Subject: Twin pick-and-place line for portion packing

Hello,

We fit out chilled packing halls for meat and fish processors. We need a twin robotic pick-and-place line: two mirror-image lines on either side of a shared aisle. Each takes cut portions, weighs them one by one and lays them straight in the pockets of a thermoforming packer. People do this by hand today, and our customers can't staff it. We expect to sell ten pairs a year.

Each line must place 100 portions a minute all shift, and weigh bursts of 200 a minute. Portions weigh up to 0.5 kg, measure up to 150 x 100 mm and arrive at any angle. Whatever isn't placed must leave without anyone reaching in.

The packers are ours and stay as they are. The web is 450 mm wide and 940 mm above the floor, with pockets two abreast, 220 mm apart, at a pitch of 280 mm. The packer's body is 820 mm wide, with side beams from 700 to 960 mm high. Our cutters hand over in a lane 300 mm wide, 950 mm above the floor. Customers own grippers with an ISO 9409-1-31.5-4-M5 flange, so please keep to that. Each line gets 400 V three-phase at 20 A, and air at 6 bar.

The pair, packers included, stands between two walkways 6.6 m apart. The aisle must keep 1.1 m clear with everything shut, and the ceiling services hang at 2.8 m. Our hoist lifts 2.5 tonnes, so each line without its packer must stay below that.

The hall is washed every night with hot water and foam. Belts should come slack for cleaning without tools. Guards must follow ISO 13857, and every emergency stop must also stop the packer.

Regards,
Projects, packing halls

# The design

**Reaching from belt to pocket**

1. **The cell straddles the packer, with the pick belt beside the web.** Half a packer (410 mm) plus half a belt with its frame and legs (197 mm) makes 607 mm. I set the centres 675 mm apart, which leaves 68 mm between leg and packer. The far pocket row is then 785 mm from the belt's middle. Both belts lie on the aisle side, so one operator can watch both.

2. **Two heads to a line.** At 4 g, 785 mm takes 2√(0.785/39.2) = 0.28 s, or 0.57 s out and back. One head at 100 a minute has 0.6 s in all, which leaves no time to grip. Two heads have 1.2 s each.

3. **Delta heads, not a beam gantry.** A 10 kg crossbeam needs 390 N at 4 g before it carries anything. A delta's plate with its spindle, gripper and portion (about 1.0 + 0.6 + 0.5 kg) need 82 N, plus the light rods, and its motors stay in the roof. Shoulders sit on a 300 mm radius, with 400 mm arms and 900 mm rods. At the far pocket, 100 mm along the web, the arms hang 12, 37 and 78° below level, inside their range of -45 to 95°.

**Torque at shoulder and tool**

4. **Shoulders: 1 kW servo and 35:1 planetary reducer.** 3.2 Nm x 35 = 112 Nm, about 105 Nm after losses, with 200 Nm at the peak. 4,500/35 rpm gives 770°/s. I estimate a need of 103 Nm peak and 52 Nm rms at 4 g, to be tested. The reducer's taper roller bearings carry the arm directly, and a brake holds it when power drops.

5. **Arms thick at the root, thin beyond.** 200 Nm is 500 N at the elbow. Where the stainless tube becomes 40 x 1.5 mm, 170 mm out, that gives 115 Nm on 1,680 mm³, or 68 MPa. The welded root is 50 mm across with a 6.5 mm wall.

6. **Rods of 16 x 0.8 mm 316 tube on sprung ball joints.** Each carries about 250 N when square to the arm; it buckles near 2,600 N (π²EI/L²). Acetal liners run on 19 mm balls. Springs of 93 N hold the sockets on, and let go in a crash.

7. **Tool turn: 200 W servo, 8:1 gearbox and telescopic shaft.** Portions arrive at any angle. Gripper and portion, 1.1 kg at an 80 mm radius, make 0.007 kg·m²; 90° in 0.25 s needs 0.7 Nm against 4.8 Nm rated. The spindle runs in two sealed 6002 bearings and ends in the requested flange.

8. **A gripper that closes under the portion.** Two geared jaws open to 123 mm. A slack silicone band drapes over the portion before they shut, and snaps taut to release it. At 4 g the portion pushes with 20 N at about 100 mm, or 2 Nm; the two 10 mm cylinders give 2.8 Nm.

**One portion at a time on the scale**

9. **Weigh in motion.** Stopping each portion would halt the stream. At about 0.8 m/s, 200 a minute lie roughly 240 mm apart, so the deck is 240 mm long. A 150 mm portion that lies lengthwise is alone on it for about 0.1 s, and a slanting one, 180 mm from corner to corner, for about 0.07 s. The weigher stands on its own 12 mm plates, apart from the shaking cell. A ground shim levels the deck with the beds.

10. **Six belts to a line, each with a sealed drum motor.** Four short infeed belts, a weigh belt and a 7.95 m pick belt. The loaded pick belt drags about 110 N (friction 0.3), or 4.4 Nm on the 80 mm drum, against 11 Nm. A laser scanner finds each portion, and the pick belt's encoder lets the heads follow it.

11. **Toggles on the infeed belts.** Lifting a handle moves the tail roller 38 mm, for 76 mm of slack. The weigh and pick belts use jack screws.

**A frame that hides its cabinets and sheds water**

12. **Cross-braced 6 mm portals between 200 x 100 x 3 mm posts.** The deep roof beams double as cabinets, so the drives need no floor space. Each head hangs at three points from an 8 mm bridge on two 70 x 3 mm tubes. Head and bridge, about 185 kg, stress the tubes at rest to no more than 34 MPa, even if each tube has its half at mid-span.

13. **Guards.** Door leaves and end guards stop 160 mm above the floor, under the 180 mm limit. Magnetic locks hold the doors. Unpicked portions slide down a closed chute with 107 mm of clear height at its mouth.

14. **Cables.** Every motor in a head has separate power and encoder cables, through a plug box on the head. Four air tubes follow one arm and rod, then coil round the spindle so that the gripper can turn. Per line, two heads (10.8 A), belts (4 A) and the 24 V supply (0.9 A) draw 15.7 A.

**Making ten pairs a year**

Nothing repays a mould or press tool at this number.
- Portals, conveyor sides, bridges, hoods and covers: stainless 304, laser-cut, folded where needed and TIG-welded. The laser also cuts slots and plain holes; threaded holes are drilled and tapped.
- Posts, legs, rails and ties: sawn box or tube.
- Hubs, balls, sockets, spindles and hangers: turned. The hub's seal land is ground after welding.
- Moving plate: 6061-T6, milled and hard-anodised.
- Gripper body, jaws, band arms and spring clips: PA12 powder printing, which forms teeth and clevises in one piece; the gripper's pin holes are reamed.
- Liners and bushes: turned acetal. Windows: routed polycarbonate, with large holes so that they can swell in a hot wash.
- Bought: servos, reducers, drum motors, load cells, scanners, cylinders, universal joints, locks, screens and controls.

**Assembly and service**

1. Weld the frame, set it on its feet and bolt in the end windows.
2. Build each head aside: reducers with motors, seals, valves, board and wiring, then lids.
3. Add arms, telescopic shaft, moving plate, rods, springs and gripper.
4. Hoist the complete heads under their bridges and bolt them to the hangers.
5. Build the conveyors, shim the weigh deck, join and tension the belts.
6. Set the cell over packer and pick conveyor, then weld in the low guards.
7. Fit drives, web guards and doors; level, anchor and calibrate.

For service, a shoulder drive comes out through its pod's end lid, and the drum lid lifts through the bridge's window. A detent pin frees the gripper, once its four air tubes are unplugged.

**Check against the email**

- 100 placed a minute: to be tested; 1.2 s per head, of which 0.57 s is travel to the far row.
- Bursts of 200: to be tested; a slanting portion has only about 0.07 s alone on the deck. The heads can't place 200, so the surplus leaves by the chute. Whether wet portions slide down its 28° unaided, so that nobody reaches in, is to be tested; if they stick, it must be steeper.
- 0.5 kg, 150 x 100 mm: jaw opening and torque suffice; grip on wet food to be tested.
- Packer, handover height and flange: met, with 68 mm free between leg and packer, the belt at 950 mm and the requested flange on the spindle.
- Width 6.6 m: met, 5.99 m over the door handles.
- Aisle 1.1 m: met, 1.21 m between handles.
- Height 2.8 m: met, 2.49 m.
- 2.5 t per line: about 2.3 t estimated, to be weighed.
- 20 A: met, 15.7 A. Air at 6 bar: met, the jaws' 2.8 Nm against 2 Nm is reckoned at that pressure.
- Nightly wash: sealed and open parts throughout; to be tested. Alkaline foam attacks anodised aluminium and polycarbonate, so the buyer must name the foam before we settle the moving plate and the windows.
- Slack belts without tools: missed on the weigh and pick belts. Their tail rollers must get toggles as well; how much slack these longer belts need, and the travel that gives it, has to be worked out.
- ISO 13857: met under doors and end guards (160 mm) and at the chute (107 mm high, which needs 850 mm; the chute's 700 mm and the 500 mm or more that the rear head's gripper keeps from the guard in the programmed cycle give more). Slots of about 50 mm stay open beside the legs, below the posts, others of about 65 mm round the pick conveyor, and of 35 mm or more over the packer's web; their distance to the robots is still to be checked, and round the pick conveyor it falls short: the front head picks about 820 mm behind the guard, where such slots need 850 mm. Every opening over 20 mm within 850 mm of the robots' reach, the tunnel's 28 mm wash slots and the 55 mm gaps above the doors included, must be closed or get a cover that makes the way in that long. The infeed tunnel is 1,148 mm long but 127 mm high over the belt, above the 120 mm class, so its roof must come down 10 mm, to 117 mm.
- Stops: wired, but not yet shown to be met; all feed the safety controller, which has a cable to stop the packer. The buyer must confirm that the packer has a two-channel stop input for it.

Weak spots: opposite aisle doors reach 777 mm from hinges that lie 666 mm from the aisle's middle, so they can't both stand open at right angles; we must ask the buyer whether opening one side at a time will do. The shaft's slide has about 0.7° of lash each way, and the clearance holes of its bush screws can add 0.4°; how straight the portions then lie in their pockets is to be tested. At its full 1,030 mm it bears on one 21 mm land; at the far pocket it spans about 955 mm and uses both.

The model that follows still has the open slots, the high tunnel roof, and a weigh and a pick belt that need a spanner. We can't release the line for building until the slots and the roof are put right. The missing toggles hold up only those two conveyors, and the unnamed foam only the moving plate and the windows.

design.py (build123d, millimetres) builds the pieces and their assembly, and ends with product, the parts list, where each made piece names the folder of its shop programs. Its other words: bodies: what moves as one, the first standing still; joins: how the copies of a body hold; joints: a tree, each at 0 in the pose drawn; stops: copies that meet at the end of a range; loops: pins that close a linkage; couples: gears, screws, belts and cables; springs: their two ends; cables: drawn only; order: each copy with the way it comes from, and how far; show: about six seconds of the product at work; stands: false if it is held, hung or bolted down; mounted: what a wall, door or bench holds; slings: cloth or cord fast to two bodies; bends: pressed aside as the other moves; yearly: how many are made in a year; spec: the ratings, loads, sizes and flows of such a product; drives: what moves each axis; tools: tool points with their payload. Part 1 of 7:

FILE: design.py
"""Twin robotic batching line: two mirror-image cells with two four-axis delta heads each, their conveyors, and the packers that they load."""

import math

from build123d import *


X, Y, Z = Vector(1, 0, 0), Vector(0, 1, 0), Vector(0, 0, 1)
SIDES = (1, -1)
CUT = Mode.SUBTRACT
STANDING = (Align.CENTER, Align.CENTER, Align.MIN)
PITCH = {3: 0.5, 4: 0.7, 5: 0.8, 6: 1, 8: 1.25, 10: 1.5, 12: 1.75, 16: 2, 20: 2.5}
BEND = 1.5  # inside bend radius, in thicknesses
LEAD = 0.5  # lead-in chamfer
THIN_WALL, WASHER_T = 2, 1.6

# Layout
LINES = (1, -1)  # right and left of the aisle
CELL_X, BELT_X, WEB_X = 1800, 1455, 2130
BAY = 1672
BAYS = (-1, 1)

# Cell frame
CELL_HALF = 1110
PORTAL_T = 6
POST_W, POST_D, POST_WALL = 200, 100, 3
POST_FOOT, POST_TOP = 420, 1800
POST_IN = CELL_HALF - POST_W
POST_X = CELL_HALF - POST_W / 2
POST_Y = BAY - PORTAL_T / 2 - POST_D / 2
CAP_T, INLET_Z, INLET_D, TUBE_PORT = 6, 820, 40, 32
LEG_W, LEG_WALL, LEG_FOOT = 100, 4, 60
FOOT_PLATE_T = 20
ROOF_OUT, ROOF_IN, BEAM_IN = 2475, 2490, 760
NOTCH_X, NOTCH_Z, LINTEL_Z = 635, 2172, 1113
TOP_WINDOW = [(NOTCH_X, NOTCH_Z), (NOTCH_X, 2135, 35), (0, 1775, 35), (-NOTCH_X, 2135, 35), (-NOTCH_X, NOTCH_Z)]
SIDE_WINDOW = [(745, 2108, 35), (95, 1738, 35), (928, 1284, 40)]
MIDDLE_WINDOW = [*SIDE_WINDOW[:2], (890, 1305, 40)]
LOW_WINDOW = [(-900, 1200, 35), (900, 1200, 35), (0, 1690, 35)]
WINDOW_TABS = [(680, 2046), (835, 1360), (250, 1942), (305, 1648), (700, 1222)]
TAB_D = 56
BRACKET_TOP, WINDOW_RIB_H = 2350, 15
BRACKET_BOLTS = [(612, 2300), (680, 2300), (712, 2240)]
PANE_T = 6
END_PANE = [(900, 1202, 10), (900, 1790, 10), (822, 1790, 10), (752, 2095, 10), (752, 2345, 10)]
SILL_D, SILL_H, SILL_Z = 80, 50, 1171
CROSS_BAR_D, CROSS_BAR_YS, CROSS_BAR_ZS = 33.7, (-25, BAY - 75), (1145, 1236)
TUBE_D, TUBE_WALL, TUBE_Z = 70, 3, 2398
END_TUBE_Y, BRIDGE_TUBE_Y = BAY - 48, 470
MULLION_W, MULLION_D, MULLION_TOP, MULLION_PORT = 50, 30, 2400, 24
MULLION_LUG_X = 17  # two lugs behind the mullion pass the weight of duct and screen to the end tube
GUARD_T = 3
LOW_GUARD_Y, GUARD_NOTCH_X, GUARD_NOTCH_Z, LOW_GUARD_TOP = BAY - 20, -570, 760, 1094
GUARD_LOW = 160  # under the 180 above the floor that ISO 13857 allows
INNER_SLOT, OUTER_SLOT, GUARD_SLOT_FOOT, GUARD_TONGUE_Z = (-100, 50), (610, 760), 680, 880  # 20 clear of the packer's two side beams and of the web between them
LOW_GUARD = [(POST_IN, GUARD_LOW), (-POST_IN, GUARD_LOW), (-POST_IN, LOW_GUARD_TOP), (GUARD_NOTCH_X, LOW_GUARD_TOP, 30), (GUARD_NOTCH_X, GUARD_NOTCH_Z, 3),
             (INNER_SLOT[0], GUARD_NOTCH_Z, 10), *[(x, GUARD_SLOT_FOOT, 10) for x in INNER_SLOT], (INNER_SLOT[1], GUARD_TONGUE_Z, 10),
             (OUTER_SLOT[0], GUARD_TONGUE_Z, 10), *[(x, GUARD_SLOT_FOOT, 10) for x in OUTER_SLOT], (OUTER_SLOT[1], GUARD_NOTCH_Z, 10), (POST_IN, GUARD_NOTCH_Z)]
STITCH_PITCH, STITCH_GAP, STITCH_COUNT, GUARD_SLOT_Z = 64, (8, 44), 10, 975
WEB_GUARD_LOW, WEB_GUARD_SILL, WEB_GUARD_OUT = GUARD_NOTCH_Z + 5, 975, POST_IN - 20
WEB_GUARD = [(-180, WEB_GUARD_LOW, 10), (-90, WEB_GUARD_LOW, 10), (-90, WEB_GUARD_SILL, 10), (OUTER_SLOT[1], WEB_GUARD_SILL, 10), (OUTER_SLOT[1], WEB_GUARD_LOW, 10), (WEB_GUARD_OUT, WEB_GUARD_LOW, 10),
             (WEB_GUARD_OUT, 1145, 10), (35, 1145, 10), (35, 1108, 5), (-35, 1108, 5), (-35, 1145, 10), (-180, 1145, 10)]
WEB_GUARD_BOLTS = [(-120, 1130), (120, 1130), (820, 1130)]
# What isn't picked slides down a closed chute behind the cell. Its mouth is under 120 high and over 850 from the robot, as ISO 13857 asks.
REJECT_W, REJECT_FALL, REJECT_IN, REJECT_L, REJECT_MOUTH = 387, 28, 110, 700, 110

# Beam cabinets
BEAM_T, BEAM_L = 3, BAY - PORTAL_T
FRAME_T, HATCH_OPENING = 6, (1550, 510)
BEAM_OUT, RISER_Y = CELL_HALF - FRAME_T, BEAM_L / 2 - 30
BEAM_LINE = [(BEAM_OUT - 0.1, ROOF_OUT - 2), (BEAM_IN + BEAM_T / 2, ROOF_IN - 2), (BEAM_IN + BEAM_T / 2, 2100),
             (830, POST_TOP + BEAM_T / 2), (BEAM_OUT, POST_TOP + BEAM_T / 2)]
HATCH_L, HATCH_H, HATCH_T, HATCH_Z = 1640, 600, 3, 2160
HATCH_HOLES = [(265 * i, 275 * k) for k in (1, 0, -1) for i in (-3, 3, -1, 1) if k or abs(i) == 3]
HATCH_STUDS, HATCH_BOLTS, HATCH_STUD_L = HATCH_HOLES[:2], HATCH_HOLES[2:], 22  # the hatch hangs on two studs while its bolts are out
FOAM_W, HATCH_GAP = 10, 5  # the bolts' shoulders squeeze a strip of 8 by 37%
GASKET_T, GASKET_FIT = 2.5, 2  # squeezed by 20%
TRANSIT_Z, TRANSIT_W, TRANSIT_H = 2260, 300, 30
TRANSIT_WAYS = [25 * k for k in range(-5, 6)]
PANEL_X, PANEL_T, PANEL_H, PANEL_Z = 860, 6, 300, 2040
MODULE_PITCH, MODULE_H, MODULE_D, MODULE_PLUG, MODULE_FIX = 150, 200, 160, 16, 110
MODULE_SLOTS = [MODULE_PITCH * k for k in range(-3, 5)]
DRIVE_SLOTS = (2, 3, 4, 5)
MODULE_FIXINGS = [(0, s * MODULE_FIX) for s in SIDES]
EARTH_AT, EARTH_LUG_T, EARTH_LUG_L = (-560, 0), 1, 22

# Doors
RAIL_W, RAIL_Z = 40, 1830
HINGE_OUT, HINGE_YS = 24, (30, 1590)
LUG_T, LUG_W, LUG_GAP = 35, 35, 1284
DOOR_Z, DOOR_T, DOOR_W, DOOR_TAIL = 1115, 3, 777, 8
DOOR_FRAME, DOOR_FRAME_R, DOOR_TUBE = (1180, 690), 90, 30  # the middle line of a hoop of round tube, proud of the leaf
PANE_GAP, PANE_LAP = 4, 32
PANE_INSET = DOOR_TUBE / 2 + PANE_GAP
PANE_BOLTS = [(480 * k, s * (DOOR_FRAME[1] / 2 - PANE_INSET - 20)) for k in (-1, 0, 1) for s in SIDES]
BUSH_D, BUSH_COLLAR, BUSH_FLANGE = 18, 24, 2
STILE_D, STILE_HALF = 25, LUG_GAP / 2 - BUSH_FLANGE - 0.2
DOOR_FACE = -STILE_D / 2
DOOR_SKIRT, DOOR_SKIRT_IN = round(DOOR_Z - STILE_HALF - GUARD_LOW), 25  # leaf and hoop run on past the lower hinge, as low as the end guards
DOOR_HOOP = (DOOR_FRAME[0] + DOOR_SKIRT, DOOR_FRAME[1])
DOOR_STOP, DOOR_STOP_ANGLE = (16, 8, 100), 35  # a bar on the stile that meets the post
HINGE_PIN_D, HINGE_PIN_L, HINGE_M, HINGE_THREAD = 12, 40, 10, 16  # ISO 7379 shoulder screw
HANDLE_D, HANDLE_L, HANDLE_OUT, HANDLE_R, HANDLE_Y = 10, 160, 36, 15, (DOOR_W + DOOR_FRAME[1]) / 2
LOCK_Y, LOCK_PORT, LOCK_FIX = sum(HINGE_YS) / 2, 10, 26
LOCK_W, LOCK_H = 220, 85
LOCK_PLATE, LOCK_PLATE_T, LOCK_PLATE_AT, LOCK_PLATE_BOLTS = (100, 28), 10, (720, 625), [(-40, 0), (40, 0)]
KEY_HOLE = 20  # lets an upper hinge pin and its key through the rail
STRIP_L, STRIP_W, STRIP_H, STRIP_BASE, STRIP_OUT, STRIP_TAB = 1360, 32, 26, 9, 8, 22
STRIP_SCREWS = [(STRIP_OUT, s * (STRIP_L + STRIP_TAB) / 2) for s in SIDES]
STRIP_SLOT = (9, 5.5)  # the light bar's tabs are slotted lengthwise
SLEEVE_D, SLEEVE_HOLE = 10, 10.2

# Fittings on the front posts
LAMP_AT, STOP_AT = (1020, 1905), (1030, 1212)
GAUGE_AT, PORT_AT = (885, 1905), (-990, 1865)
CONDUIT_D, CONDUIT_R = 20, 50
CONDUIT_LINE = [(1050, 1835), (930, 1835), (930, 1140), (1050, 1140)]
HOSE_D, HOSE_BESIDE, HOSE_CLIP_ZS = 10, (-6, 16), [1265 + 100 * k for k in range(5)]
FIXING_TAB, STOP_TAB_X, MULLION_TAB_Z = (50, 86), 977, 2328
AIR_UNIT_AT, AIR_UNIT_W, AIR_UNIT_OUT, AIR_PLATE_T = (955, 600), 80, 33, 8  # behind the post, where it drains and blows off in the open
WORK_LIGHT_Y, WORK_LIGHT_Z = 700, 2140

# Bridge
BRIDGE_T, BRIDGE_L, BRIDGE_TOP = 8, 1020, 2485
BRIDGE_FOOT = TUBE_Z + TUBE_D / 2 + BRIDGE_T / 2
BRIDGE_LINE = [(475, BRIDGE_FOOT), (410, BRIDGE_FOOT), (350, BRIDGE_TOP - BRIDGE_T / 2)]
BRIDGE_WINDOW = (590, 600)  # the head's lid lifts out through it
RIB_HALF, RIB_LOW = 40, 16
HANGER_D, HANGER_R, HANGER_THREAD = 30, 370, 28

# Delta head; heights count from the shoulder axes
SHOULDER_Z, SHOULDER_R = 2062, 300
ARM_ANGLES = (90, 210, 330)
ARM_L, ROD_L, ROD_SPAN, PLATE_R = 400, 900, 120, 70
SHOULDER_RANGE = (-45, 95)  # downward from level
PLATE_Z = 1260
POD_HALF, POD_T, POD_END = 88, 4, 410
POD_CORNER = (BEND + 1) * POD_T
POD_FLANGE_T, POD_WINDOW, POD_BOLT = 10, 132, 76
LID_T, DRUM_LID_T, POD_LID_T = 3, 6, 8
POD_LAND, POD_SEAL_W = 164, 5  # the lid's land bottoms on the flange, and so sets the squeeze of the gasket round it
FLOOR_T, FLOOR_TOP = 6, POD_HALF + 6
FLOOR_SECTOR = [(310, -179, 10), (310, 27, 6), (396, 27, 6), (396, POD_END + POD_FLANGE_T, 3), (204, POD_END + POD_FLANGE_T, 3), (204, 240, 6)]
CABLE_PORT, CABLE_PORT_D = (256, 125), 60
AIR_PORTS, AIR_PORT_D = [(170, -45 - 14 * k) for k in range(4)], 8
DRUM_R, DRUM_T, DRUM_TOP = 300, 3, 260
DRUM_MID = (FLOOR_TOP + DRUM_TOP) / 2
RIM_T, RIM_IN, LID_OUT, RIM_OUT, RIM_BOLT = 8, 212, 246, 326, (230, 68)
BRAKE_BUTTON_AT, SILENCER_AT = (-90, 60), (-235, 136)
RIM_TOP = DRUM_TOP + RIM_T
COWL_T, COWL_R, COWL_TOP, COWL_SLOPE, COWL_ROUND = 1.5, 440, 254, 25, 100
COWL_SLOT_R, COWL_SLOT_W, COWL_FRONT_EDGE = 345, 110, -75  # room for an arm at the top of its swing, and for the plug box
HANGER_L = BRIDGE_TOP - BRIDGE_T - SHOULDER_Z - RIM_TOP
PLUG_BOX_X, PLUG_BOX_W, PLUG_BOX_H, PLUG_BOX_D = 80, 160, 136, 80
PLUG_WINDOW, PLUG_PITCH, SOCKET_L, GLAND_L = (140, 110), 36, 12, 14

# Shoulder drive; stations along its axis count from the arm's middle
GEAR_PLATE_AT, GEAR_PLATE_T = 35, 20
GEAR_TAB_X, GEAR_TAB_W, TAB_PLAY = 50, 30, 0.2  # tabs that locate the gear plate in the drum floor
GEAR_FACE = GEAR_PLATE_AT + GEAR_PLATE_T
REDUCER_PILOT, REDUCER_PCD, REDUCER_RATIO = 90, 109, 35
REDUCER_DOWEL, REDUCER_DOWEL_IN = (0, -REDUCER_PCD / 2), 8
OUTPUT_FACE, OUTPUT_D, OUTPUT_PCD, OUTPUT_PILOT = 45, 63, 50, 31.5  # ISO 9409-1-50 flange
OUTPUT_BOLTS = (45, 90, 135, 225, 270, 315)
MOTOR_FACE, MOTOR_D, MOTOR_PCD, MOTOR_PILOT, MOTOR_SHAFT = 155, 100, 115, 95, 19
MOTOR_FLANGE_T, STATOR_END, BRAKE_END, ENCODER_END = 10, 275, 310, 335
HUB_D, HUB_HALF, HUB_LAND, HUB_BORE, HUB_FLOOR, HUB_EYE = 80, 32, 68, 62, 30, 22
ARM_D, ARM_WALL, ARM_END, ARM_CAP_T = 40, 1.5, ARM_L + 18, 2
ARM_ROOT_D, ARM_TAPER = 50, (80, 170)  # the tube is left thick where it is welded to the hub
ELBOW_D = 16

# Rods and ball joints
BALL_D, BALL_NECK, BALL_REACH, BALL_THREAD, BALL_FLATS = 19, 9, 18, 15, 11
COLLAR_R, COLLAR_TOP, BALL_WAIST, BALL_RELIEF = 6.5, -14, -12, 2.5
BALL_RANGE = {"tilt": [-62, 62], "lean": [-62, 62], "turn": [-90, 90]}
BALL_SEAT = ROD_SPAN / 2 - BALL_REACH
SOCKET_D, SOCKET_BORE, SOCKET_LIP, SOCKET_FLOOR, SOCKET_TOP, SOCKET_FLAT = 32, 23, -2.5, 13, 15, 13.7
LINER_H, LINER_RIM = 11, -3.5
BREAKAWAY, BREAKAWAY_DEPTH = 15, 6  # the liner lies in a cone of this half angle: a crash that puts 570 to 1450 N on a rod lifts its socket off against the spring
ROD_D, ROD_WALL, ROD_OFFSET = 16, 0.8, 6
ROD_SLANT, ROD_ROOM = 40, ROD_D + 1  # a rod swings this far to each side in its clips
SPIGOT_D = ROD_D - 2 * ROD_WALL - 0.2
CLIP_AT, CLIP_PIN_D, CLIP_PIN_L, CLIP_REACH, CLIP_TAB = 64, 4, 34, 23.5, 4
CLIP_BACK, CLIP_HOOK, CLIP_NOSE, CLIP_MOUTH, TONGUE_L, TONGUE_T = 16, 11, 8, 3.4, 8, 1.2
SPRING_D, SPRING_WIRE, SPRING_L, SPRING_FREE, SPRING_COILS = 12, 2, 84, 68, 24  # pulls with 93 N

# Moving plate and tool turn
PLATE_T = 18
PLATE_SECTOR = [(26, -14, 6), (58, -14, 6), (62, -BALL_SEAT, 1), (78, -BALL_SEAT, 1), (78, BALL_SEAT, 1), (62, BALL_SEAT, 1), (58, 14, 6), (26, 14, 6)]
BOSS_D, BOSS_TOP = 48, 27
BEARING_BORE, BEARING_D, BEARING_W, SPACER_L = 15, 32, 9, 14  # two 6002
BEARING_FLOOR = BOSS_TOP - 2 * BEARING_W - SPACER_L
SPINDLE_NECK, SPINDLE_PITCH, SPINDLE_RELIEF, SPINDLE_NUT_H = 19, 1, 13.4, 6  # M15 x 1
SPINDLE_TOP = BOSS_TOP + SPINDLE_NUT_H + 1
RETAINER_BORE, RETAINER_T, RETAINER_PCD, RETAINER_THREAD = 28, 2, 40, 8
FLANGE_Z, FLANGE_T, FLANGE_D, FLANGE_PCD, FLANGE_PILOT, FLANGE_RECESS = -24, 8, 40, 31.5, 20, 4  # ISO 9409-1-31.5-4-M5
FLANGE_DOWEL, DOWEL_D, DOWEL_ROOM = (FLANGE_PCD / 2, 0), 5, 5.1
YOKE_L, YOKE_PIN, YOKE_PIN_D, YOKE_PIN_L, STUB_D, STUB_L = 40, 9, 4, 18, 10, 16
UPPER_JOINT_Z, LOWER_JOINT_Z = 36, SPINDLE_TOP + YOKE_L
SHAFT_D, SHAFT_WALL, SHAFT_L, PLUG_T = 28, 1, 484, 4
SHAFT_SPAN, CARDAN_RANGE = (575, 1030), [-50, 50]  # the controller keeps the plate inside the working space that these cover
SHAFT_END = YOKE_L + PLUG_T + SHAFT_L
BAR_AF, BAR_L, SLIDE_L, SLIDE_SCREW, SLIDE_PLAY = 14, 485, 70, 14, 0.1
SLIDE_LIP, SLIDE_LAND, SLIDE_POCKET = 3, 21, 17
BAR_TIP, BAR_NOSE = 13, 2
SEAT_D, SEAT_T, SEAT_BORE, SEAT_PCD, SEAT_THREAD = 84, 16, 47, 62, 9
SEAT_TOP = FLOOR_TOP + SEAT_T
TURN_RATIO, TURN_GEAR_L, TURN_STATOR_L, TURN_MOTOR_L, TURN_MOTOR_PCD = 8, 45, 62, 85, 70
BOARD_AT, BOARD_W, BOARD_H, BOARD_T = (-108, -88), 110, 70, 1.6
BOARD_HOLES = [(x, y) for x in (-50, 50) for y in (-30, 30)]
BOARD_PLUGS = {"J1": (35, -24), "J2": (46, -12), "J8": (-44, -10)}
VALVE_AT, VALVE_FIX = (40, 100), 42
STUD_D, STUD_H, STUD_THREAD = 12, 16, 6
COIL_RADII, COIL_TURNS, COIL_PITCH, COIL_Z, TUBE_WAY = (42, 48, 54, 60), 1.5, 6, -4, 4.2  # the air tubes coil round the spindle, so that the gripper can turn
TUBE_OUT, TUBE_SPREAD = 3, {ARM_D: 12, ROD_D: 24}  # the four air tubes lie side by side on an arm and a rod, this many degrees apart
ARM_TIES, ROD_TIES, TIE_W, TIE_T, TIE_HEAD = (180, 220), (180, 365, 550), 4.8, 1.2, (5, 8)  # cable ties hold them there

# Gripper; heights count from the tool flange
COUPLING_T, COUPLING_NECK, COUPLING_END, COUPLING_D, LOCK_PIN_Z, LOCK_PIN_HOLE = 6, -12, -30, 16, -21, 5
PIVOT_X, JAW_PIVOT_Z, BAND_PIVOT_Z, PIVOT_D = 20, -75, -45, 6
NECK_D, BODY_HALF, JAW_CHEEK, BAND_CHEEK, CHEEK_T = 28, 25.7, 26, 32.5, 6
GEAR_MODULE, GEAR_TEETH, GEAR_PLAY = 2, 20, 0.25
JAW_EYE, JAW_HEEL, JAW_KNEE, JAW_TIP = (24, -50), (33, -62), (52, -100), (44, -120)
BLADE_T, BLADE_W, JAW_SWING = 5, 100, 27
JAW_RIBS, JAW_RIB_H, JAW_RIB_T = (-46, -34, 34, 46), 4, 2  # they keep a portion from sliding lengthwise
BAND_EYE, BAND_BAR, BAND_BAR_D, BAND_SWING = (15, 27), (98, 8), 8, 32  # up, the arms draw the band taut; down, they give it 107 of slack
BAND_T, BAND_W, BAND_TAIL, BAND_PEG, BAND_PEGS = 1, 62, 16, 9, (-20, 0, 20)
RAM_BASE, RAM_Y, BAND_RAM_Y, RAM_PIN_D, RAM_PIN_L, EYE_W = (-45, -95), 9, 26.5, 4, 24, 6
RAM_PORTS = (22, 52)

# Conveyors; heights count from the belt's top, lengths back from a belt's delivery end
BELT_Z, BELT_W, BELT_T, CHAIN_T = 950, 300, 2, 6
PICK_LEVEL = BELT_Z + BELT_T - CHAIN_T  # the pick conveyor stands lower, by what its modular belt is thicker
PICK_END, PICK_L, PICK_SECTIONS = 3290, 7950, 3
PICK_PART = PICK_L / PICK_SECTIONS
WEIGH_L, SHORT_L, INFEED_L, INFEEDS = 1840, 440, 585, 3
WEIGH_END = PICK_END - PICK_L
SHORT_END = WEIGH_END - WEIGH_L
INFEED_RUN = SHORT_L + INFEEDS * INFEED_L
SIDE_IN, SIDE_T, SIDE_TOP, SIDE_LOW, PICK_LOW = 151, 6, 0, -215, -121
WASH_PITCH, TRACKING = 290, 12
SIDE_OUT = SIDE_IN + SIDE_T
AXLE_D, AXLE_END = 14, SIDE_IN - 0.1
NOSE_D, NOSE_BACK = 24, 20
NOSE_Z = -BELT_T - NOSE_D / 2
DRUM_D, DRUM_LEAD, LOW_DRUM, END_DRUM = 80, 19, (-50, -150), (-50, -42)
DRUM_SLOT, DRUM_BOLT_HEAD, DRUM_SLACK = 13, 18, {LOW_DRUM: 14, END_DRUM: 3}
JACK_L, JACK_LUG, JACK_LUG_T, JACK_LUG_AT = 60, (18, 20), 10, 28  # a jack screw on each side pushes the drum up to 30 further along its slot
BED_T, BED_LOW, BED_BACK, PICK_BED_L = 3, -24, 36, 2520
BOX_W, BOX_WALL = 40, 3
STAND_FOOT, STAND_TOP, TIE_Z, BOX_PLATE_T = 70, 895, 300, 12
STAND_YS = (-8450, -6720, -4450, -2150, -470, 1300, 3000)
GUIDE_T, GUIDE_BOLTS = 4, [(-110, -14), (-300, -14)]
GUIDE = [(-50, 42, 5), (-130, 42, 20), (-200, 22, 20), (-345, 22, 5), (-345, 8, 3), (-315, 8, 3), (-315, -26, 5), (-285, -26, 5), (-285, 8, 5), (-125, 8, 5), (-125, -26, 5), (-95, -26, 5), (-50, 20, 5)]
JOURNAL_D, BLOCK_D, BLOCK_W, BLOCK_FOOT, BLOCK_BOLTS = 12, 38, 26, 10, [(s * 10, -32) for s in SIDES]
BED_ROD_D, BED_ROD_Z, BED_ROD_IN = 12, -20, 80  # a bed lies with its notches on two rods, and lifts off for washing
# An infeed's tail roller slides in slots, on a toggle at each side. Down, the knees are past centre, so the belt holds the handles on the shaft; lifted, they give it 76 of slack for washing.
RELEASE_L, CRANK_L, RELEASE_W, RELEASE_GAP, RELEASE_PIN_D, RELEASE_SHAFT_D = 60, 25, 22, 0.5, 10, 12
RELEASE_DIP, RELEASE_PAST, RELEASE_OPEN, RELEASE_GRIP, RELEASE_GRIP_W = 16, 6, 110, 80, 14
RELEASE_IN = SIDE_OUT + RELEASE_GAP
CRANK_IN = RELEASE_IN + SIDE_T + RELEASE_GAP
ARCH_Y, PHOTOCELL_AT = -8065, (40, 1076)
ARCH = [(-SIDE_OUT, 890), (-SIDE_OUT, 908), (-172, 908, 3), (-172, 1035, 10), (40, 1062, 20), (255, 1026, 10), (255, 908, 10), (SIDE_OUT, 908), (SIDE_OUT, 890),
        (275, 890, 20), (275, 1052, 15), (40, 1092, 30), (-190, 1059, 15), (-190, 890, 5)]
RAIL_OUT, CHUTE_T = SIDE_OUT + BOX_W, 2
CHUTE_LINE = [(-SIDE_OUT - CHUTE_T / 2, 855), (-SIDE_OUT - CHUTE_T / 2, 888), (-335, 845), (-335, 620)]
SKIRT = [(-920, 725, 5), (-920, 860, 20), (-1020, 885, 20), (10 - INFEED_RUN, 885, 20), (10 - INFEED_RUN, 725, 5)]
TRAY_Y, TRAY_L, TRAY_W, TRAY_Z = -4600, 4500, 60, 790

# Weigher
WEIGH_STAND_YS, WEIGH_STAND_T, WEIGH_FOOT_X, WEIGH_TOP = (-6260, -4760), 12, 330, 940
WEIGH_STAND = [(200, 380, 60), (WEIGH_FOOT_X - 20, 200, 40), (WEIGH_FOOT_X - 20, STAND_FOOT), (WEIGH_FOOT_X - 8, STAND_FOOT), (WEIGH_FOOT_X - 8, 115, 6),
               (WEIGH_FOOT_X + 8, 115, 6), (WEIGH_FOOT_X + 8, STAND_FOOT), (WEIGH_FOOT_X + 20, STAND_FOOT), (WEIGH_FOOT_X + 20, 600, 20), (300, 640, 20),
               (300, 880, 20), (240, WEIGH_TOP, 10), (SIDE_OUT, WEIGH_TOP), (SIDE_OUT, 700, 10)]
COVER_IN, COVER_OUT, COVER_L, COVER_Y = 166, 229, 1620, -5530
HIGH_COVER, LOW_COVER = (1018, 1032), (984, 968)  # heights of the sloping top, at the belt and outside
WEIGH_TIE = (60, 80)
WEIGH_TIE_X, WEIGH_TIE_L = 305, WEIGH_STAND_YS[1] - WEIGH_STAND_YS[0] - WEIGH_STAND_T
BEACON_X, BEACON_Z, BEACON_H, BEACON_POST_D, BEACON_POST_L, WEIGH_STOP_Y = 262, 980, 90, 20, 120, 730
WEIGH_SCREEN, CELL_SCREEN, SCREEN_CHIN, SCREEN_BACK = (310, 262, 0), (420, 420, 85), 45, 75
DECK_L, DECK_W, DECK_PAD_T, DECK_GAP = 240, 294, 10, 6  # the deck carries one portion at a time
WEIGH_BED_L = (WEIGH_L - DECK_L) / 2 - DECK_GAP + BED_BACK
CELL_BAR_Z, CELL_BAR_T, CELL_BAR_W, LOAD_SPAN, LOAD_BOLT = -54, 12, 40, 100, 9
SHIM, SHIM_T = (36, 30), 3  # ground to suit, so that the deck lies level with the beds within 0.1
STAND_PORT, LOAD_LEAD_Z = (250, 760), -38  # cable ways
BOND_Z, BOND_BACK = 860, 60  # earth bolts of the conveyors
SCREEN_PLATE_T, SCREEN_BOLTS = 8, [(0, 42), (0, -42)]
SCREEN_POST_L, WEIGH_SCREEN_AT = 240, (268, 1095)
CABINET_Y, CABINET_L, CABINET_T = -7085, 460, 3
CABINET_IN, CABINET_OUT, CABINET_LOW, CABINET_EAVE, CABINET_TOP = 285, 540, 480, 1076, 1112
CABINET_DOOR_D, CABINET_LATCH = 30, (-170, 200)
KNUCKLE_D, KNUCKLE_L, KNUCKLE_OUT, KNUCKLE_Z, KNUCKLE_TAB = 14, 35, 9, 220, (20, 2)
CABINET_OPENING, INVERTER_PLATE_T, INVERTER_EARTH, INFEED_MODULE_Y = (390, 490), 8, (120, -60), -100
CABINET_MID = (CABINET_LOW + CABINET_TOP) / 2
CABINET_GLAND = (380, 760)
CABINET_BRACKET = [(RAIL_OUT, 715), (CABINET_IN, 640), (CABINET_IN, 1010), (CABINET_IN - 20, 1010, 5), (RAIL_OUT + 15, 755, 5), (RAIL_OUT, 755)]

# Scanner
HOOD_Y, HOOD_T, HOOD_SKIRT, HOOD_EAVE, HOOD_MOUTH, HOOD_NECK, HOOD_TOP = -1835, 2, 902, 1010, 1055, 1450, 1655
HOOD_LONG, NECK_LONG, NECK_HALF, HOOD_EYE_Z = 420, 215, 70, 1398
HOOD_BOLTS, HOOD_PORT, HOOD_PORT_Z = [(s * 360, 920) for s in SIDES], 16, 1600
# The duct hangs from the mullion and carries the cell's screen; only a slack cable goes on to the hood. Each is set toward the aisle by an angle of its own.
DUCT_W, DUCT_LOW, DUCT_HIGH, DUCT_REACH, DUCT_SWING = 50, 1545, 2325, 1220, {1: 10, -1: 16}
PENDANT_T, PENDANT_H, PENDANT_OUT, PENDANT_ANGLE, PENDANT_SEAT, PENDANT_PORT = 8, 120, 90, 30, 70, 22
SCANNER_FIX = 130
FLAP_TOP, FLAP_LOW, FLAP_EDGE, FLAP_LAP, LATCH_D = 20, 406, 5, 10, 32  # lengths count down the hood's slope
FLAP_HINGE_X, FLAP_HINGE_Y, FLAP_HINGE_H, FLAP_HINGE_L = 100, 412, 4, 60
TUNNEL_Y, TUNNEL_L, TUNNEL_T, TUNNEL_TOP = -584, 1148, 3, 1080
TUNNEL_BOLTS = [(s * 480, 920) for s in SIDES]

# Packer
WEB_W, WEB_Z, PACKER_HALF, PACKER_IN, PACKER_FRONT, PACKER_REAR = 450, 940, 410, 300, -2900, 5600
PACKER_LEGS = [(s * 355, y) for s in SIDES for y in (PACKER_FRONT + 150, -700, 1650, 3750, PACKER_REAR - 150)]
FILM_ROLL_D, FULL_ROLL_D, FILM_ROLL_AT, WEB_ROLLER_AT = 450, 540, (-4330, 655), (-2820, 878)
FORMER_FRONT, FORMER_BACK, FORMER_HALF, FORMER_TOP, FORMER_T, DIE_TOP, CHAIN_TOP = -2590, -1960, 392, 1080, 3, 1062, 950
DIE_CLAMP_X, DIE_CLAMP_YS, DIE_HOSE_X, DIE_HOSE_YS = 170, (-1880, -1310), 230, (-1760, -1600, -1440)
BRAKE_X, BRAKE_W, BRAKE_H, BRAKE_D = 395, 124, 104, 90
DANCERS = [(-3850, 740), (-3400, 730)]
POCKET_PITCH, POCKET_X = 280, 110
FORMED_FROM, SEALER, CUTTER, TOP_ROLL_D, TOP_ROLL_AT = -1250, (3500, 4300), (4300, 5200), 300, (3900, 1400)
FILM_CORE, FILM_JOURNAL, SADDLE_X, FILM_T = 76, 30, 275, 0.5  # the roll's shaft lies in open saddles and lifts straight out
WEB_ROLLER_D, DANCER_D, PACKER_PANEL_T = 132, 90, 6


# ---------------------------------------------------------------- sketches and features


def profile(points, plane=Plane.XY):
    """A closed outline; a point's third number rounds that corner."""
    if sum(a[0] * b[1] - a[1] * b[0] for a, b in zip(points, points[1:] + points[:1])) < 0:
        points = points[::-1]
    with BuildSketch(plane) as outline:
        Polygon(*[p[:2] for p in points], align=None)
        for p in points:
            if len(p) > 2:
                fillet(outline.vertices().sort_by_distance((p[0], p[1], 0))[0], p[2])
    return outline.sketch


def folded(line, t, plane=Plane.XZ):
    """The section of a sheet of thickness t that is folded along its middle line."""
    points = [Vector(*p) for p in line]
    ways = [(b - a).normalized() for a, b in zip(points, points[1:])]
    skins = {1: [], -1: []}
    for p, before, after in zip(points, ways[:1] + ways, ways + ways[-1:]):
        mitre, turn = Z.cross(before + after) / (1 + before.dot(after)), before.cross(after).Z
        for side, skin in skins.items():
            q = p + mitre * (side * t / 2)
            skin.append((q.X, q.Y, (BEND + (side * turn < 0)) * t) if abs(turn) > 1e-6 else (q.X, q.Y))
    return profile(skins[1] + skins[-1][::-1], plane)


def wrapped(wheels, grow, plane):
    """The outline round wheels (x, y, radius), which are listed anticlockwise."""
    centres, radii, normals = [Vector(*w[:2]) for w in wheels], [w[2] + grow for w in wheels], []
    for k in range(len(wheels)):
        run = centres[k] - centres[k - 1]
        normals.append(run.normalized().rotate(Axis.Z, -math.degrees(math.acos((radii[k - 1] - radii[k]) / run.length))))
    with BuildSketch(plane) as outline:
        with BuildLine():
            for k, (on, off) in enumerate(zip(normals, normals[1:] + normals[:1])):
                Line(centres[k - 1] + on * radii[k - 1], centres[k] + on * radii[k])
                TangentArc(centres[k] + on * radii[k], centres[k] + off * radii[k], tangent=Z.cross(on))
        make_face()
    return outline.sketch


def oblong(w, h, r, plane=Plane.XY):
    return profile([(-w / 2, -h / 2, r), (w / 2, -h / 2, r), (w / 2, h / 2, r), (-w / 2, h / 2, r)], plane)


def box_section(w, h, wall, plane=Plane.XY):
    with BuildSketch(plane) as section:
        RectangleRounded(w, h, 2 * wall)
        RectangleRounded(w - 2 * wall, h - 2 * wall, wall, mode=CUT)
    return section.sketch


def hexagon(across_flats, plane=Plane.XY):
    with BuildSketch(plane) as section:
        RegularPolygon(across_flats / 2, 6, major_radius=False)
    return section.sketch


def gear_sector(first, count, plane):
    """A hub with involute teeth from the angle first on."""
    pitch_r = GEAR_MODULE * GEAR_TEETH / 2
    base_r, root_r, tip_r = pitch_r * math.cos(math.radians(20)), pitch_r - 1.25 * GEAR_MODULE, pitch_r + GEAR_MODULE
    involute = lambda r: math.tan(math.acos(base_r / r)) - math.acos(base_r / r)
    half = lambda r: (math.pi * GEAR_MODULE - GEAR_PLAY) / (4 * pitch_r) + involute(pitch_r) - involute(max(r, base_r))
    flanks = [[(r * math.cos(half(r)), s * r * math.sin(half(r))) for r in (root_r - 1, base_r, pitch_r, tip_r)] for s in SIDES]
    with BuildSketch() as tooth:
        with BuildLine():
            for flank in flanks:
                Line(*flank[:2])
                ThreePointArc(*flank[1:])
            for end in (0, -1):
                Line(flanks[0][end], flanks[1][end])
        make_face()
    with BuildSketch(plane) as sector:
        Circle(root_r)
        for k in range(count):
            add(tooth.sketch, rotation=first + k * 360 / GEAR_TEETH)
    return sector.sketch


def mirrored(points):
    return [(-p[0], *p[1:]) for p in reversed(points)]


def both_sides(points):
    return points + mirrored(points)


def swung(point, angle):
    v = Vector(*point[:2]).rotate(Axis.Z, angle)
    return (v.X, v.Y, *point[2:])


def circle_of(pcd, count, first=0):
    return [swung((pcd / 2, 0), first + k * 360 / count) for k in range(count)]


def threefold(points):
    return [swung(p, a) for a in ARM_ANGLES for p in points]


def across(y):
    """The XZ plane at y; its normal is -y."""
    return Plane.XZ.offset(-y)


def block(xs, ys, zs, mode=Mode.ADD):
    with Locations((sum(xs) / 2, sum(ys) / 2, sum(zs) / 2)):
        Box(*(abs(b - a) for a, b in (xs, ys, zs)), mode=mode)


def boss(at, along, d, length, mode=Mode.ADD):
    with Locations(Plane(origin=at, z_dir=along)):
        Cylinder(d / 2, length, align=STANDING, mode=mode)


def hole(at, along, d, depth):
    boss(at, along, d, depth, CUT)


def disc(d, z0, z1, mode=Mode.ADD):
    boss((0, 0, z0), Z, d, z1 - z0, mode)


def holes(points, d, plane=Plane.XY, reach=1000):
    """Through holes square to a plane."""
    with Locations(plane), Locations(*points):
        Cylinder(d / 2, 2 * reach, mode=CUT)


def tapped(at, along, m, depth):
    """A blind thread, with its core hole three pitches deeper."""
    hole(at, along, m, depth)
    hole(at, along, round(m - PITCH[m], 1), depth + 3 * PITCH[m])


def turned(rows, mode=Mode.ADD):
    revolve(profile(rows, Plane.XZ), Axis.Z, mode=mode)


def ring_rows(bore, d, z0, z1, edge=LEAD):
    return [(bore / 2, z0), (d / 2 - edge, z0), (d / 2, z0 + edge), (d / 2, z1 - edge), (d / 2 - edge, z1), (bore / 2, z1)]


def box_tube(w, h, wall, length):
    with BuildPart() as p:
        extrude(box_section(w, h, wall), length)
    return p.part


def round_tube(d, wall, length):
    with BuildPart() as p:
        Cylinder(d / 2, length)
        if wall:
            Cylinder(d / 2 - wall, length, mode=CUT)
    return p.part


def end_plate(w, h, r, t, bore):
    with BuildPart() as p:
        extrude(oblong(w, h, r), t)
        holes([(0, 0)], bore)
    return p.part


# ---------------------------------------------------------------- cell frame


def portal_sketch(flank, side_window=SIDE_WINDOW):
    """A cross-braced portal whose lower flank runs through the given points."""
    right = flank + [(CELL_HALF, ROOF_OUT, 6), (BEAM_IN, ROOF_IN, 6), (BEAM_IN, NOTCH_Z)]
    with BuildSketch(Plane.XZ) as portal:
        add(profile(right + TOP_WINDOW + mirrored(right)))
        for window in (side_window, mirrored(side_window), LOW_WINDOW):
            add(profile(window), mode=CUT)
    return portal.sketch


FITTING_SEATS = both_sides([LAMP_AT, STOP_AT]) + [GAUGE_AT]


def end_portal(seats):
    with BuildPart() as p:
        extrude(portal_sketch([(POST_IN, LINTEL_Z, 6), (POST_IN, POST_FOOT, 3), (CELL_HALF, POST_FOOT, 3)]), PORTAL_T / 2, both=True)
        for x, z in both_sides(WINDOW_TABS):
            boss((x, -PORTAL_T / 2, z), Y, TAB_D, PORTAL_T)
        holes(both_sides(WINDOW_TABS), 9, Plane.XZ)
        holes(both_sides(WEB_GUARD_BOLTS[1:]), 6, Plane.XZ)
        if seats:
            holes(seats, 16, Plane.XZ)
    return p.part


def make_front_portal():
    return end_portal(FITTING_SEATS)


def make_rear_portal():
    return end_portal([])


def make_middle_portal():
    with BuildPart() as p:
        extrude(portal_sketch([(POST_IN, LINTEL_Z), (POST_IN, POST_TOP), (CELL_HALF, POST_TOP)], MIDDLE_WINDOW), PORTAL_T / 2, both=True)
        holes(both_sides([(POST_X, TRANSIT_Z)]), 100, Plane.XZ)  # cable way between the cabinets
    return p.part


POST_PORTS = [((s * (STOP_AT[0] - POST_X), -POST_D / 2, STOP_AT[1] - POST_FOOT), Y, 12) for s in SIDES] + [((0, POST_D / 2, INLET_Z - POST_FOOT), -Y, INLET_D)]  # cable ways


def make_post():
    return box_tube(POST_W, POST_D, POST_WALL, POST_TOP - POST_FOOT)


def make_front_post():
    with BuildPart() as p:
        extrude(box_section(POST_W, POST_D, POST_WALL), POST_TOP - POST_FOOT)
        for at, along, d in POST_PORTS:
            hole(at, along, d, 2 * POST_WALL)
    return p.part


def make_post_cap():
    return end_plate(POST_W, POST_D, 2 * POST_WALL, CAP_T, 30)


def make_leg():
    return box_tube(LEG_W, LEG_W, LEG_WALL, POST_FOOT - CAP_T - LEG_FOOT)


def make_foot_plate():
    return end_plate(LEG_W, LEG_W, 2 * LEG_WALL, FOOT_PLATE_T, 20)


def make_sill():
    return box_tube(SILL_H, SILL_D, BOX_WALL, 2 * POST_IN)


def make_cross_bar():
    return round_tube(CROSS_BAR_D, THIN_WALL, 2 * POST_IN)


def make_mullion():
    with BuildPart() as p:
        extrude(box_section(MULLION_W, MULLION_D, BOX_WALL), MULLION_TOP - LINTEL_Z)
        hole((0, 0, DUCT_HIGH - LINTEL_Z), -Y, MULLION_PORT, MULLION_D)  # way for the scanner's cable
    return p.part


def make_mullion_lug():
    tube = BAY - END_TUBE_Y
    with BuildPart() as p:
        block((-PORTAL_T / 2, PORTAL_T / 2), (-PORTAL_T / 2, tube), (BRACKET_TOP, TUBE_Z))
        holes([(tube, TUBE_Z)], TUBE_D, Plane.YZ)
    return p.part


def make_beam_cabinet():
    with BuildPart() as p:
        extrude(folded(BEAM_LINE, BEAM_T), BEAM_L / 2, both=True)
        holes([(-WORK_LIGHT_Y, WORK_LIGHT_Z)], 12.5, Plane.YZ.offset(BEAM_IN), 10)
        block((BEAM_IN - 5, BEAM_IN + 10), (-TRANSIT_W / 2, TRANSIT_W / 2), (TRANSIT_Z - TRANSIT_H / 2, TRANSIT_Z + TRANSIT_H / 2), CUT)
        holes([(POST_X, s * RISER_Y) for s in SIDES], INLET_D, Plane.XY.offset(POST_TOP), 10)  # cable ways into the posts
        holes([(s * (END_TUBE_Y - BAY / 2), TUBE_Z) for s in SIDES], TUBE_PORT, Plane.YZ.offset(BEAM_IN), 10)  # into the end tube; the other is plugged
    return p.part


LOCK_WAYS = [(s * (LOCK_Y - BAY / 2), RAIL_Z - HATCH_Z) for s in SIDES]


def make_hatch_frame():
    with BuildPart() as p:
        block((-BEAM_L / 2, BEAM_L / 2), (POST_TOP - HATCH_Z, ROOF_OUT - HATCH_Z), (-FRAME_T, 0))
        extrude(oblong(*HATCH_OPENING, 10), -FRAME_T, mode=CUT)
        holes(HATCH_HOLES, 6)
        holes(LOCK_WAYS, LOCK_PORT)  # the door rail covers the one that isn't used
    return p.part


def make_hatch():
    with BuildPart() as p:
        extrude(oblong(HATCH_L, HATCH_H, 10), HATCH_T)
        holes(HATCH_HOLES, 9)
    return p.part


def make_hatch_gasket():
    with BuildPart() as p:
        extrude(oblong(HATCH_L - 2, HATCH_H - 2, FOAM_W + 2), -HATCH_GAP)
        extrude(oblong(HATCH_L - 2 - 2 * FOAM_W, HATCH_H - 2 - 2 * FOAM_W, 2), -HATCH_GAP, mode=CUT)
    return p.part


def make_hatch_bolt():
    with BuildPart() as p:
        shank(6, HATCH_T + HATCH_GAP + FRAME_T + 1)
        disc(8, -HATCH_T - HATCH_GAP, 0)
        sealing_head(6)
    return p.part


def make_hatch_stud():
    with BuildPart() as p:
        shank(6, FRAME_T + 1)
        extrude(hexagon(13), HATCH_GAP)
        turned(ring_rows(0, 8, 1, HATCH_STUD_L, 1))
    return p.part


def make_hatch_nut():
    with BuildPart() as p:
        disc(18, 0, 1.5)
        extrude(hexagon(13), HATCH_STUD_L - 3)
        disc(8, 0, HATCH_STUD_L - HATCH_GAP, CUT)
    return p.part


MODULE_HOLES = [(y, s * MODULE_FIX) for y in MODULE_SLOTS for s in SIDES]


def make_drive_panel():
    with BuildPart() as p:
        Box(BEAM_L, PANEL_H, PANEL_T, align=(Align.CENTER, Align.CENTER, Align.MAX))
        holes(MODULE_HOLES, 5)
        holes([EARTH_AT], 6)
    return p.part


def make_cross_tube():
    return round_tube(TUBE_D, TUBE_WALL, 2 * BEAM_IN)


def make_window_bracket():
    with BuildPart() as p:
        block((NOTCH_X, BEAM_IN), (-PORTAL_T / 2, PORTAL_T / 2), (NOTCH_Z, BRACKET_TOP))
        boss((BRACKET_BOLTS[0][0], -PORTAL_T / 2, BRACKET_BOLTS[0][1]), Y, TAB_D, PORTAL_T)
        holes(BRACKET_BOLTS, 9, Plane.XZ)
    return p.part


def make_window_rib():
    face, out, tube = -PORTAL_T / 2, -PORTAL_T / 2 - WINDOW_RIB_H, BAY - END_TUBE_Y
    with BuildPart() as p:
        extrude(profile([(out, NOTCH_Z), (face, NOTCH_Z), (face, BRACKET_TOP), (tube, BRACKET_TOP), (tube, TUBE_Z), (out, TUBE_Z, 10)], Plane.YZ), PORTAL_T)
        holes([(tube, TUBE_Z)], TUBE_D, Plane.YZ)
    return p.part


def make_end_window():
    with BuildPart() as p:
        extrude(profile(both_sides(END_PANE)), PANE_T / 2, both=True)
        holes(both_sides(WINDOW_TABS + BRACKET_BOLTS), 11)  # room to swell in a hot wash
    return p.part


def make_low_guard():
    with BuildPart() as p:
        extrude(profile(LOW_GUARD, Plane.XZ), PORTAL_T / 2, both=True)
        with BuildSketch(Plane.XZ):  # wash gaps between the stitch welds on the post
            with Locations((-POST_IN, (POST_FOOT + LOW_GUARD_TOP) / 2)), GridLocations(1, STITCH_PITCH, 1, STITCH_COUNT):
                RectangleRounded(2 * STITCH_GAP[0], STITCH_GAP[1], 3)
            with Locations((-POST_IN, GUARD_SLOT_Z)):
                SlotOverall(60, 10)
        extrude(amount=PORTAL_T, both=True, mode=CUT)
    return p.part


REJECT_EAVE = Vector(BAY - LOW_GUARD_Y, LINTEL_Z - GUARD_NOTCH_Z)  # from the low guard's rear edge, on which the chute lies
REJECT_ROOF = Vector(swung((REJECT_L, REJECT_MOUTH), -REJECT_FALL)) - REJECT_EAVE


def make_reject_chute():
    x, up = (REJECT_W - GUARD_T) / 2, Vector(0, *swung((-1, 0), -REJECT_FALL))
    side = [swung(q, -REJECT_FALL) for q in ((-REJECT_IN, 25), (-REJECT_IN, -1), (REJECT_L, -1), (REJECT_L, REJECT_MOUTH))]
    with BuildPart() as p:
        extrude(folded(both_sides([(x, REJECT_EAVE.Y), (x, GUARD_T / 2)]), GUARD_T, Plane((0, 0, 0), X, up)), REJECT_L + 1, both=True)
        extrude(profile(side + [(REJECT_EAVE.X, REJECT_EAVE.Y), (-25, REJECT_EAVE.Y, 5), (-25, 95, 10)], Plane.YZ), REJECT_W, both=True, mode=Mode.INTERSECT)
    return p.part


def make_reject_roof():
    with BuildPart() as p:
        block((-REJECT_W / 2, REJECT_W / 2), (0, REJECT_ROOF.length), (0, GUARD_T))
    return p.part


def make_fixing_tab():
    with BuildPart() as p:
        extrude(oblong(*FIXING_TAB, 5), PORTAL_T)
    return p.part


def make_air_plate():
    with BuildPart() as p:
        extrude(oblong(AIR_UNIT_W - 10, 2 * MODULE_FIX + 30, 5), -AIR_PLATE_T)
        holes(MODULE_FIXINGS, 5)
    return p.part


def make_web_guard():
    with BuildPart() as p:
        extrude(profile(WEB_GUARD), PANE_T / 2, both=True)
        holes(WEB_GUARD_BOLTS, 7)
    return p.part


def make_bridge():
    with BuildPart() as p:
        extrude(folded(both_sides(BRIDGE_LINE), BRIDGE_T), BRIDGE_L / 2, both=True)
        extrude(oblong(*BRIDGE_WINDOW, 60, Plane.XY.offset(BRIDGE_TOP)), -BRIDGE_T, mode=CUT)
    return p.part


def make_bridge_rib():
    with BuildPart() as p:
        nose, top = HANGER_R + HANGER_D - BRIDGE_TUBE_Y, BRIDGE_TOP - BRIDGE_T - TUBE_Z
        extrude(profile([(nose, top), (nose, top - 20), (-RIB_HALF, RIB_LOW), (RIB_HALF, RIB_LOW), (RIB_HALF, top)], Plane.YZ), BRIDGE_T / 2, both=True)
        holes([(0, 0)], TUBE_D, Plane.YZ)
    return p.part


def make_hanger():
    with BuildPart() as p:
        turned(ring_rows(0, HANGER_D, 0, HANGER_L))
        tapped((0, 0, 0), Z, 16, HANGER_THREAD)
    return p.part

def make_conduit():
    with BuildPart() as p:
        with BuildLine() as path:
            FilletPolyline(*CONDUIT_LINE, radius=CONDUIT_R)
        with BuildSketch(Plane(origin=CONDUIT_LINE[0], z_dir=-X)):
            Circle(CONDUIT_D / 2)
            Circle(CONDUIT_D / 2 - THIN_WALL, mode=CUT)
        sweep(path=path.wire())
    return p.part


def make_port_cover():
    with BuildPart() as p:
        disc(130, 0, THIN_WALL)
        holes([(-LAMP_AT[0] - PORT_AT[0], LAMP_AT[1] - PORT_AT[1])], 44)
    return p.part


# ---------------------------------------------------------------- doors: x points out of the cell, z along the hinge

RAIL_L = 2 * BAY - PORTAL_T


def make_door_rail():
    with BuildPart() as p:
        extrude(box_section(RAIL_W, RAIL_W, BOX_WALL), RAIL_L / 2, both=True)
        for s in SIDES:
            hole((0, 0, s * LOCK_Y), -Y, 13, RAIL_W)
            holes([(0, s * LOCK_Y + k * LOCK_FIX) for k in SIDES], 5.5, Plane.XZ)
            hole((0, 0, s * LOCK_Y), -X, LOCK_PORT, RAIL_W)
            for k in SIDES:
                hole((0, 0, s * LOCK_Y + k * LOCK_FIX), Y, SLEEVE_HOLE, RAIL_W)
            hole((0, 0, s * LOCK_Y), Y, 13, RAIL_W)
            for x, y in STRIP_SCREWS:
                hole((x, 0, s * LOCK_Y + y), Y, 5, RAIL_W)
            holes([(HINGE_OUT - RAIL_W / 2, s * y) for y in HINGE_YS], KEY_HOLE, Plane.XZ)
    return p.part


def make_lock_sleeve():
    with BuildPart() as p:  # keeps the lock's screw from crushing the rail
        disc(SLEEVE_D, 0, RAIL_W - BOX_WALL)
        holes([(0, 0)], SLEEVE_D - 2 * THIN_WALL)
    return p.part


def make_hinge_lug():
    with BuildPart() as p:
        block((-HINGE_OUT, LUG_W / 2), (-LUG_W / 2, LUG_W / 2), (-LUG_T / 2, LUG_T / 2))
        holes([(0, 0)], BUSH_D)
    return p.part


def make_hinge_bush():
    bore, seat = HINGE_PIN_D / 2 + 0.15, BUSH_D / 2 + 0.04
    with BuildPart() as p:
        turned([(bore, -BUSH_FLANGE), (BUSH_COLLAR / 2, -BUSH_FLANGE), (BUSH_COLLAR / 2, 0), (seat, 0), (seat, LUG_T - LEAD), (seat - LEAD, LUG_T), (bore + LEAD, LUG_T), (bore, LUG_T - LEAD)])
    return p.part


def make_door_stile():
    with BuildPart() as p:
        disc(STILE_D, -STILE_HALF, STILE_HALF)
        for s in SIDES:
            tapped((0, 0, s * STILE_HALF), Z * -s, HINGE_M, HINGE_THREAD + 3)
    return p.part


def make_door_stop():
    with BuildPart() as p:
        Box(*DOOR_STOP, align=(Align.MIN, Align.CENTER, Align.CENTER))
    return p.part


def make_hinge_pin():
    with BuildPart() as p:
        turned(ring_rows(0, 18, 0, 9))
        turned(ring_rows(0, HINGE_M, -HINGE_PIN_L - HINGE_THREAD, 0))
        disc(HINGE_PIN_D, -HINGE_PIN_L, 0)
        extrude(hexagon(6, Plane.XY.offset(9)), -5, mode=CUT)
    return p.part


DOOR_BACK = Plane((DOOR_FACE - DOOR_T, DOOR_W / 2, 0), Z, -X)
LOCK_SEAT = Plane((DOOR_FACE - DOOR_T, *LOCK_PLATE_AT), Y, -X)


def inside_frame(inset, plane=Plane.XY):
    return oblong(*(size - 2 * inset for size in DOOR_FRAME), DOOR_FRAME_R - inset, plane)


def make_door_leaf():
    high, low = STILE_HALF, -STILE_HALF - DOOR_SKIRT
    outline = [(-DOOR_TAIL, -high, 3), (DOOR_SKIRT_IN, -high, 3), (DOOR_SKIRT_IN, low, 10), (DOOR_W, low, 10), (DOOR_W, high, 10), (-DOOR_TAIL, high, 3)]
    with BuildPart() as p:
        extrude(profile(outline, Plane.YZ.offset(DOOR_FACE)), -DOOR_T)
        extrude(inside_frame(PANE_INSET + PANE_LAP, DOOR_BACK), -DOOR_T, mode=CUT)
        holes(PANE_BOLTS, 5, DOOR_BACK)
        holes(LOCK_PLATE_BOLTS, 5.5, LOCK_SEAT)
    return p.part


def make_door_frame():
    x, y = (size / 2 for size in DOOR_HOOP)
    with BuildPart() as p:  # its ends are butt-welded across a root gap
        with BuildLine() as path:
            FilletPolyline((LEAD, -y), (x, -y), (x, y), (-x, y), (-x, -y), (-LEAD, -y), radius=DOOR_FRAME_R)
        with BuildSketch(Plane((LEAD, -y, 0), Y, X)):
            Circle(DOOR_TUBE / 2)
            Circle(DOOR_TUBE / 2 - THIN_WALL, mode=CUT)
        sweep(path=path.wire())
    return p.part


def make_door_pane():
    with BuildPart() as p:
        extrude(inside_frame(PANE_INSET), PANE_T / 2, both=True)
        holes(PANE_BOLTS, 11)  # room to swell in a hot wash
    return p.part


def make_pane_bolt():
    with BuildPart() as p:
        shank(5, PANE_T + DOOR_T + 1)
        disc(7, -PANE_T, 0)
        disc(18, 0, 1.5)
        extrude(hexagon(8), 5)
    return p.part


def staple(d, length, height, radius):
    """A rod bent to a U that stands on z = 0."""
    with BuildPart() as p:
        with BuildLine(Plane.XZ) as path:
            FilletPolyline((-length / 2, 0), (-length / 2, height), (length / 2, height), (length / 2, 0), radius=radius)
        with BuildSketch(Plane((-length / 2, 0, 0))):
            Circle(d / 2)
        sweep(path=path.line)
    return p.part


def make_door_handle():
    return staple(HANDLE_D, HANDLE_L, HANDLE_OUT, HANDLE_R)


# ---------------------------------------------------------------- head housing

LID_BOLTS = [swung((RIM_BOLT[0], s * RIM_BOLT[1]), a) for a in range(30, 360, 60) for s in SIDES]


def hex_corners(apothem, r):
    return [(*p, r) for p in circle_of(2 * apothem / math.cos(math.radians(30)), 6)]
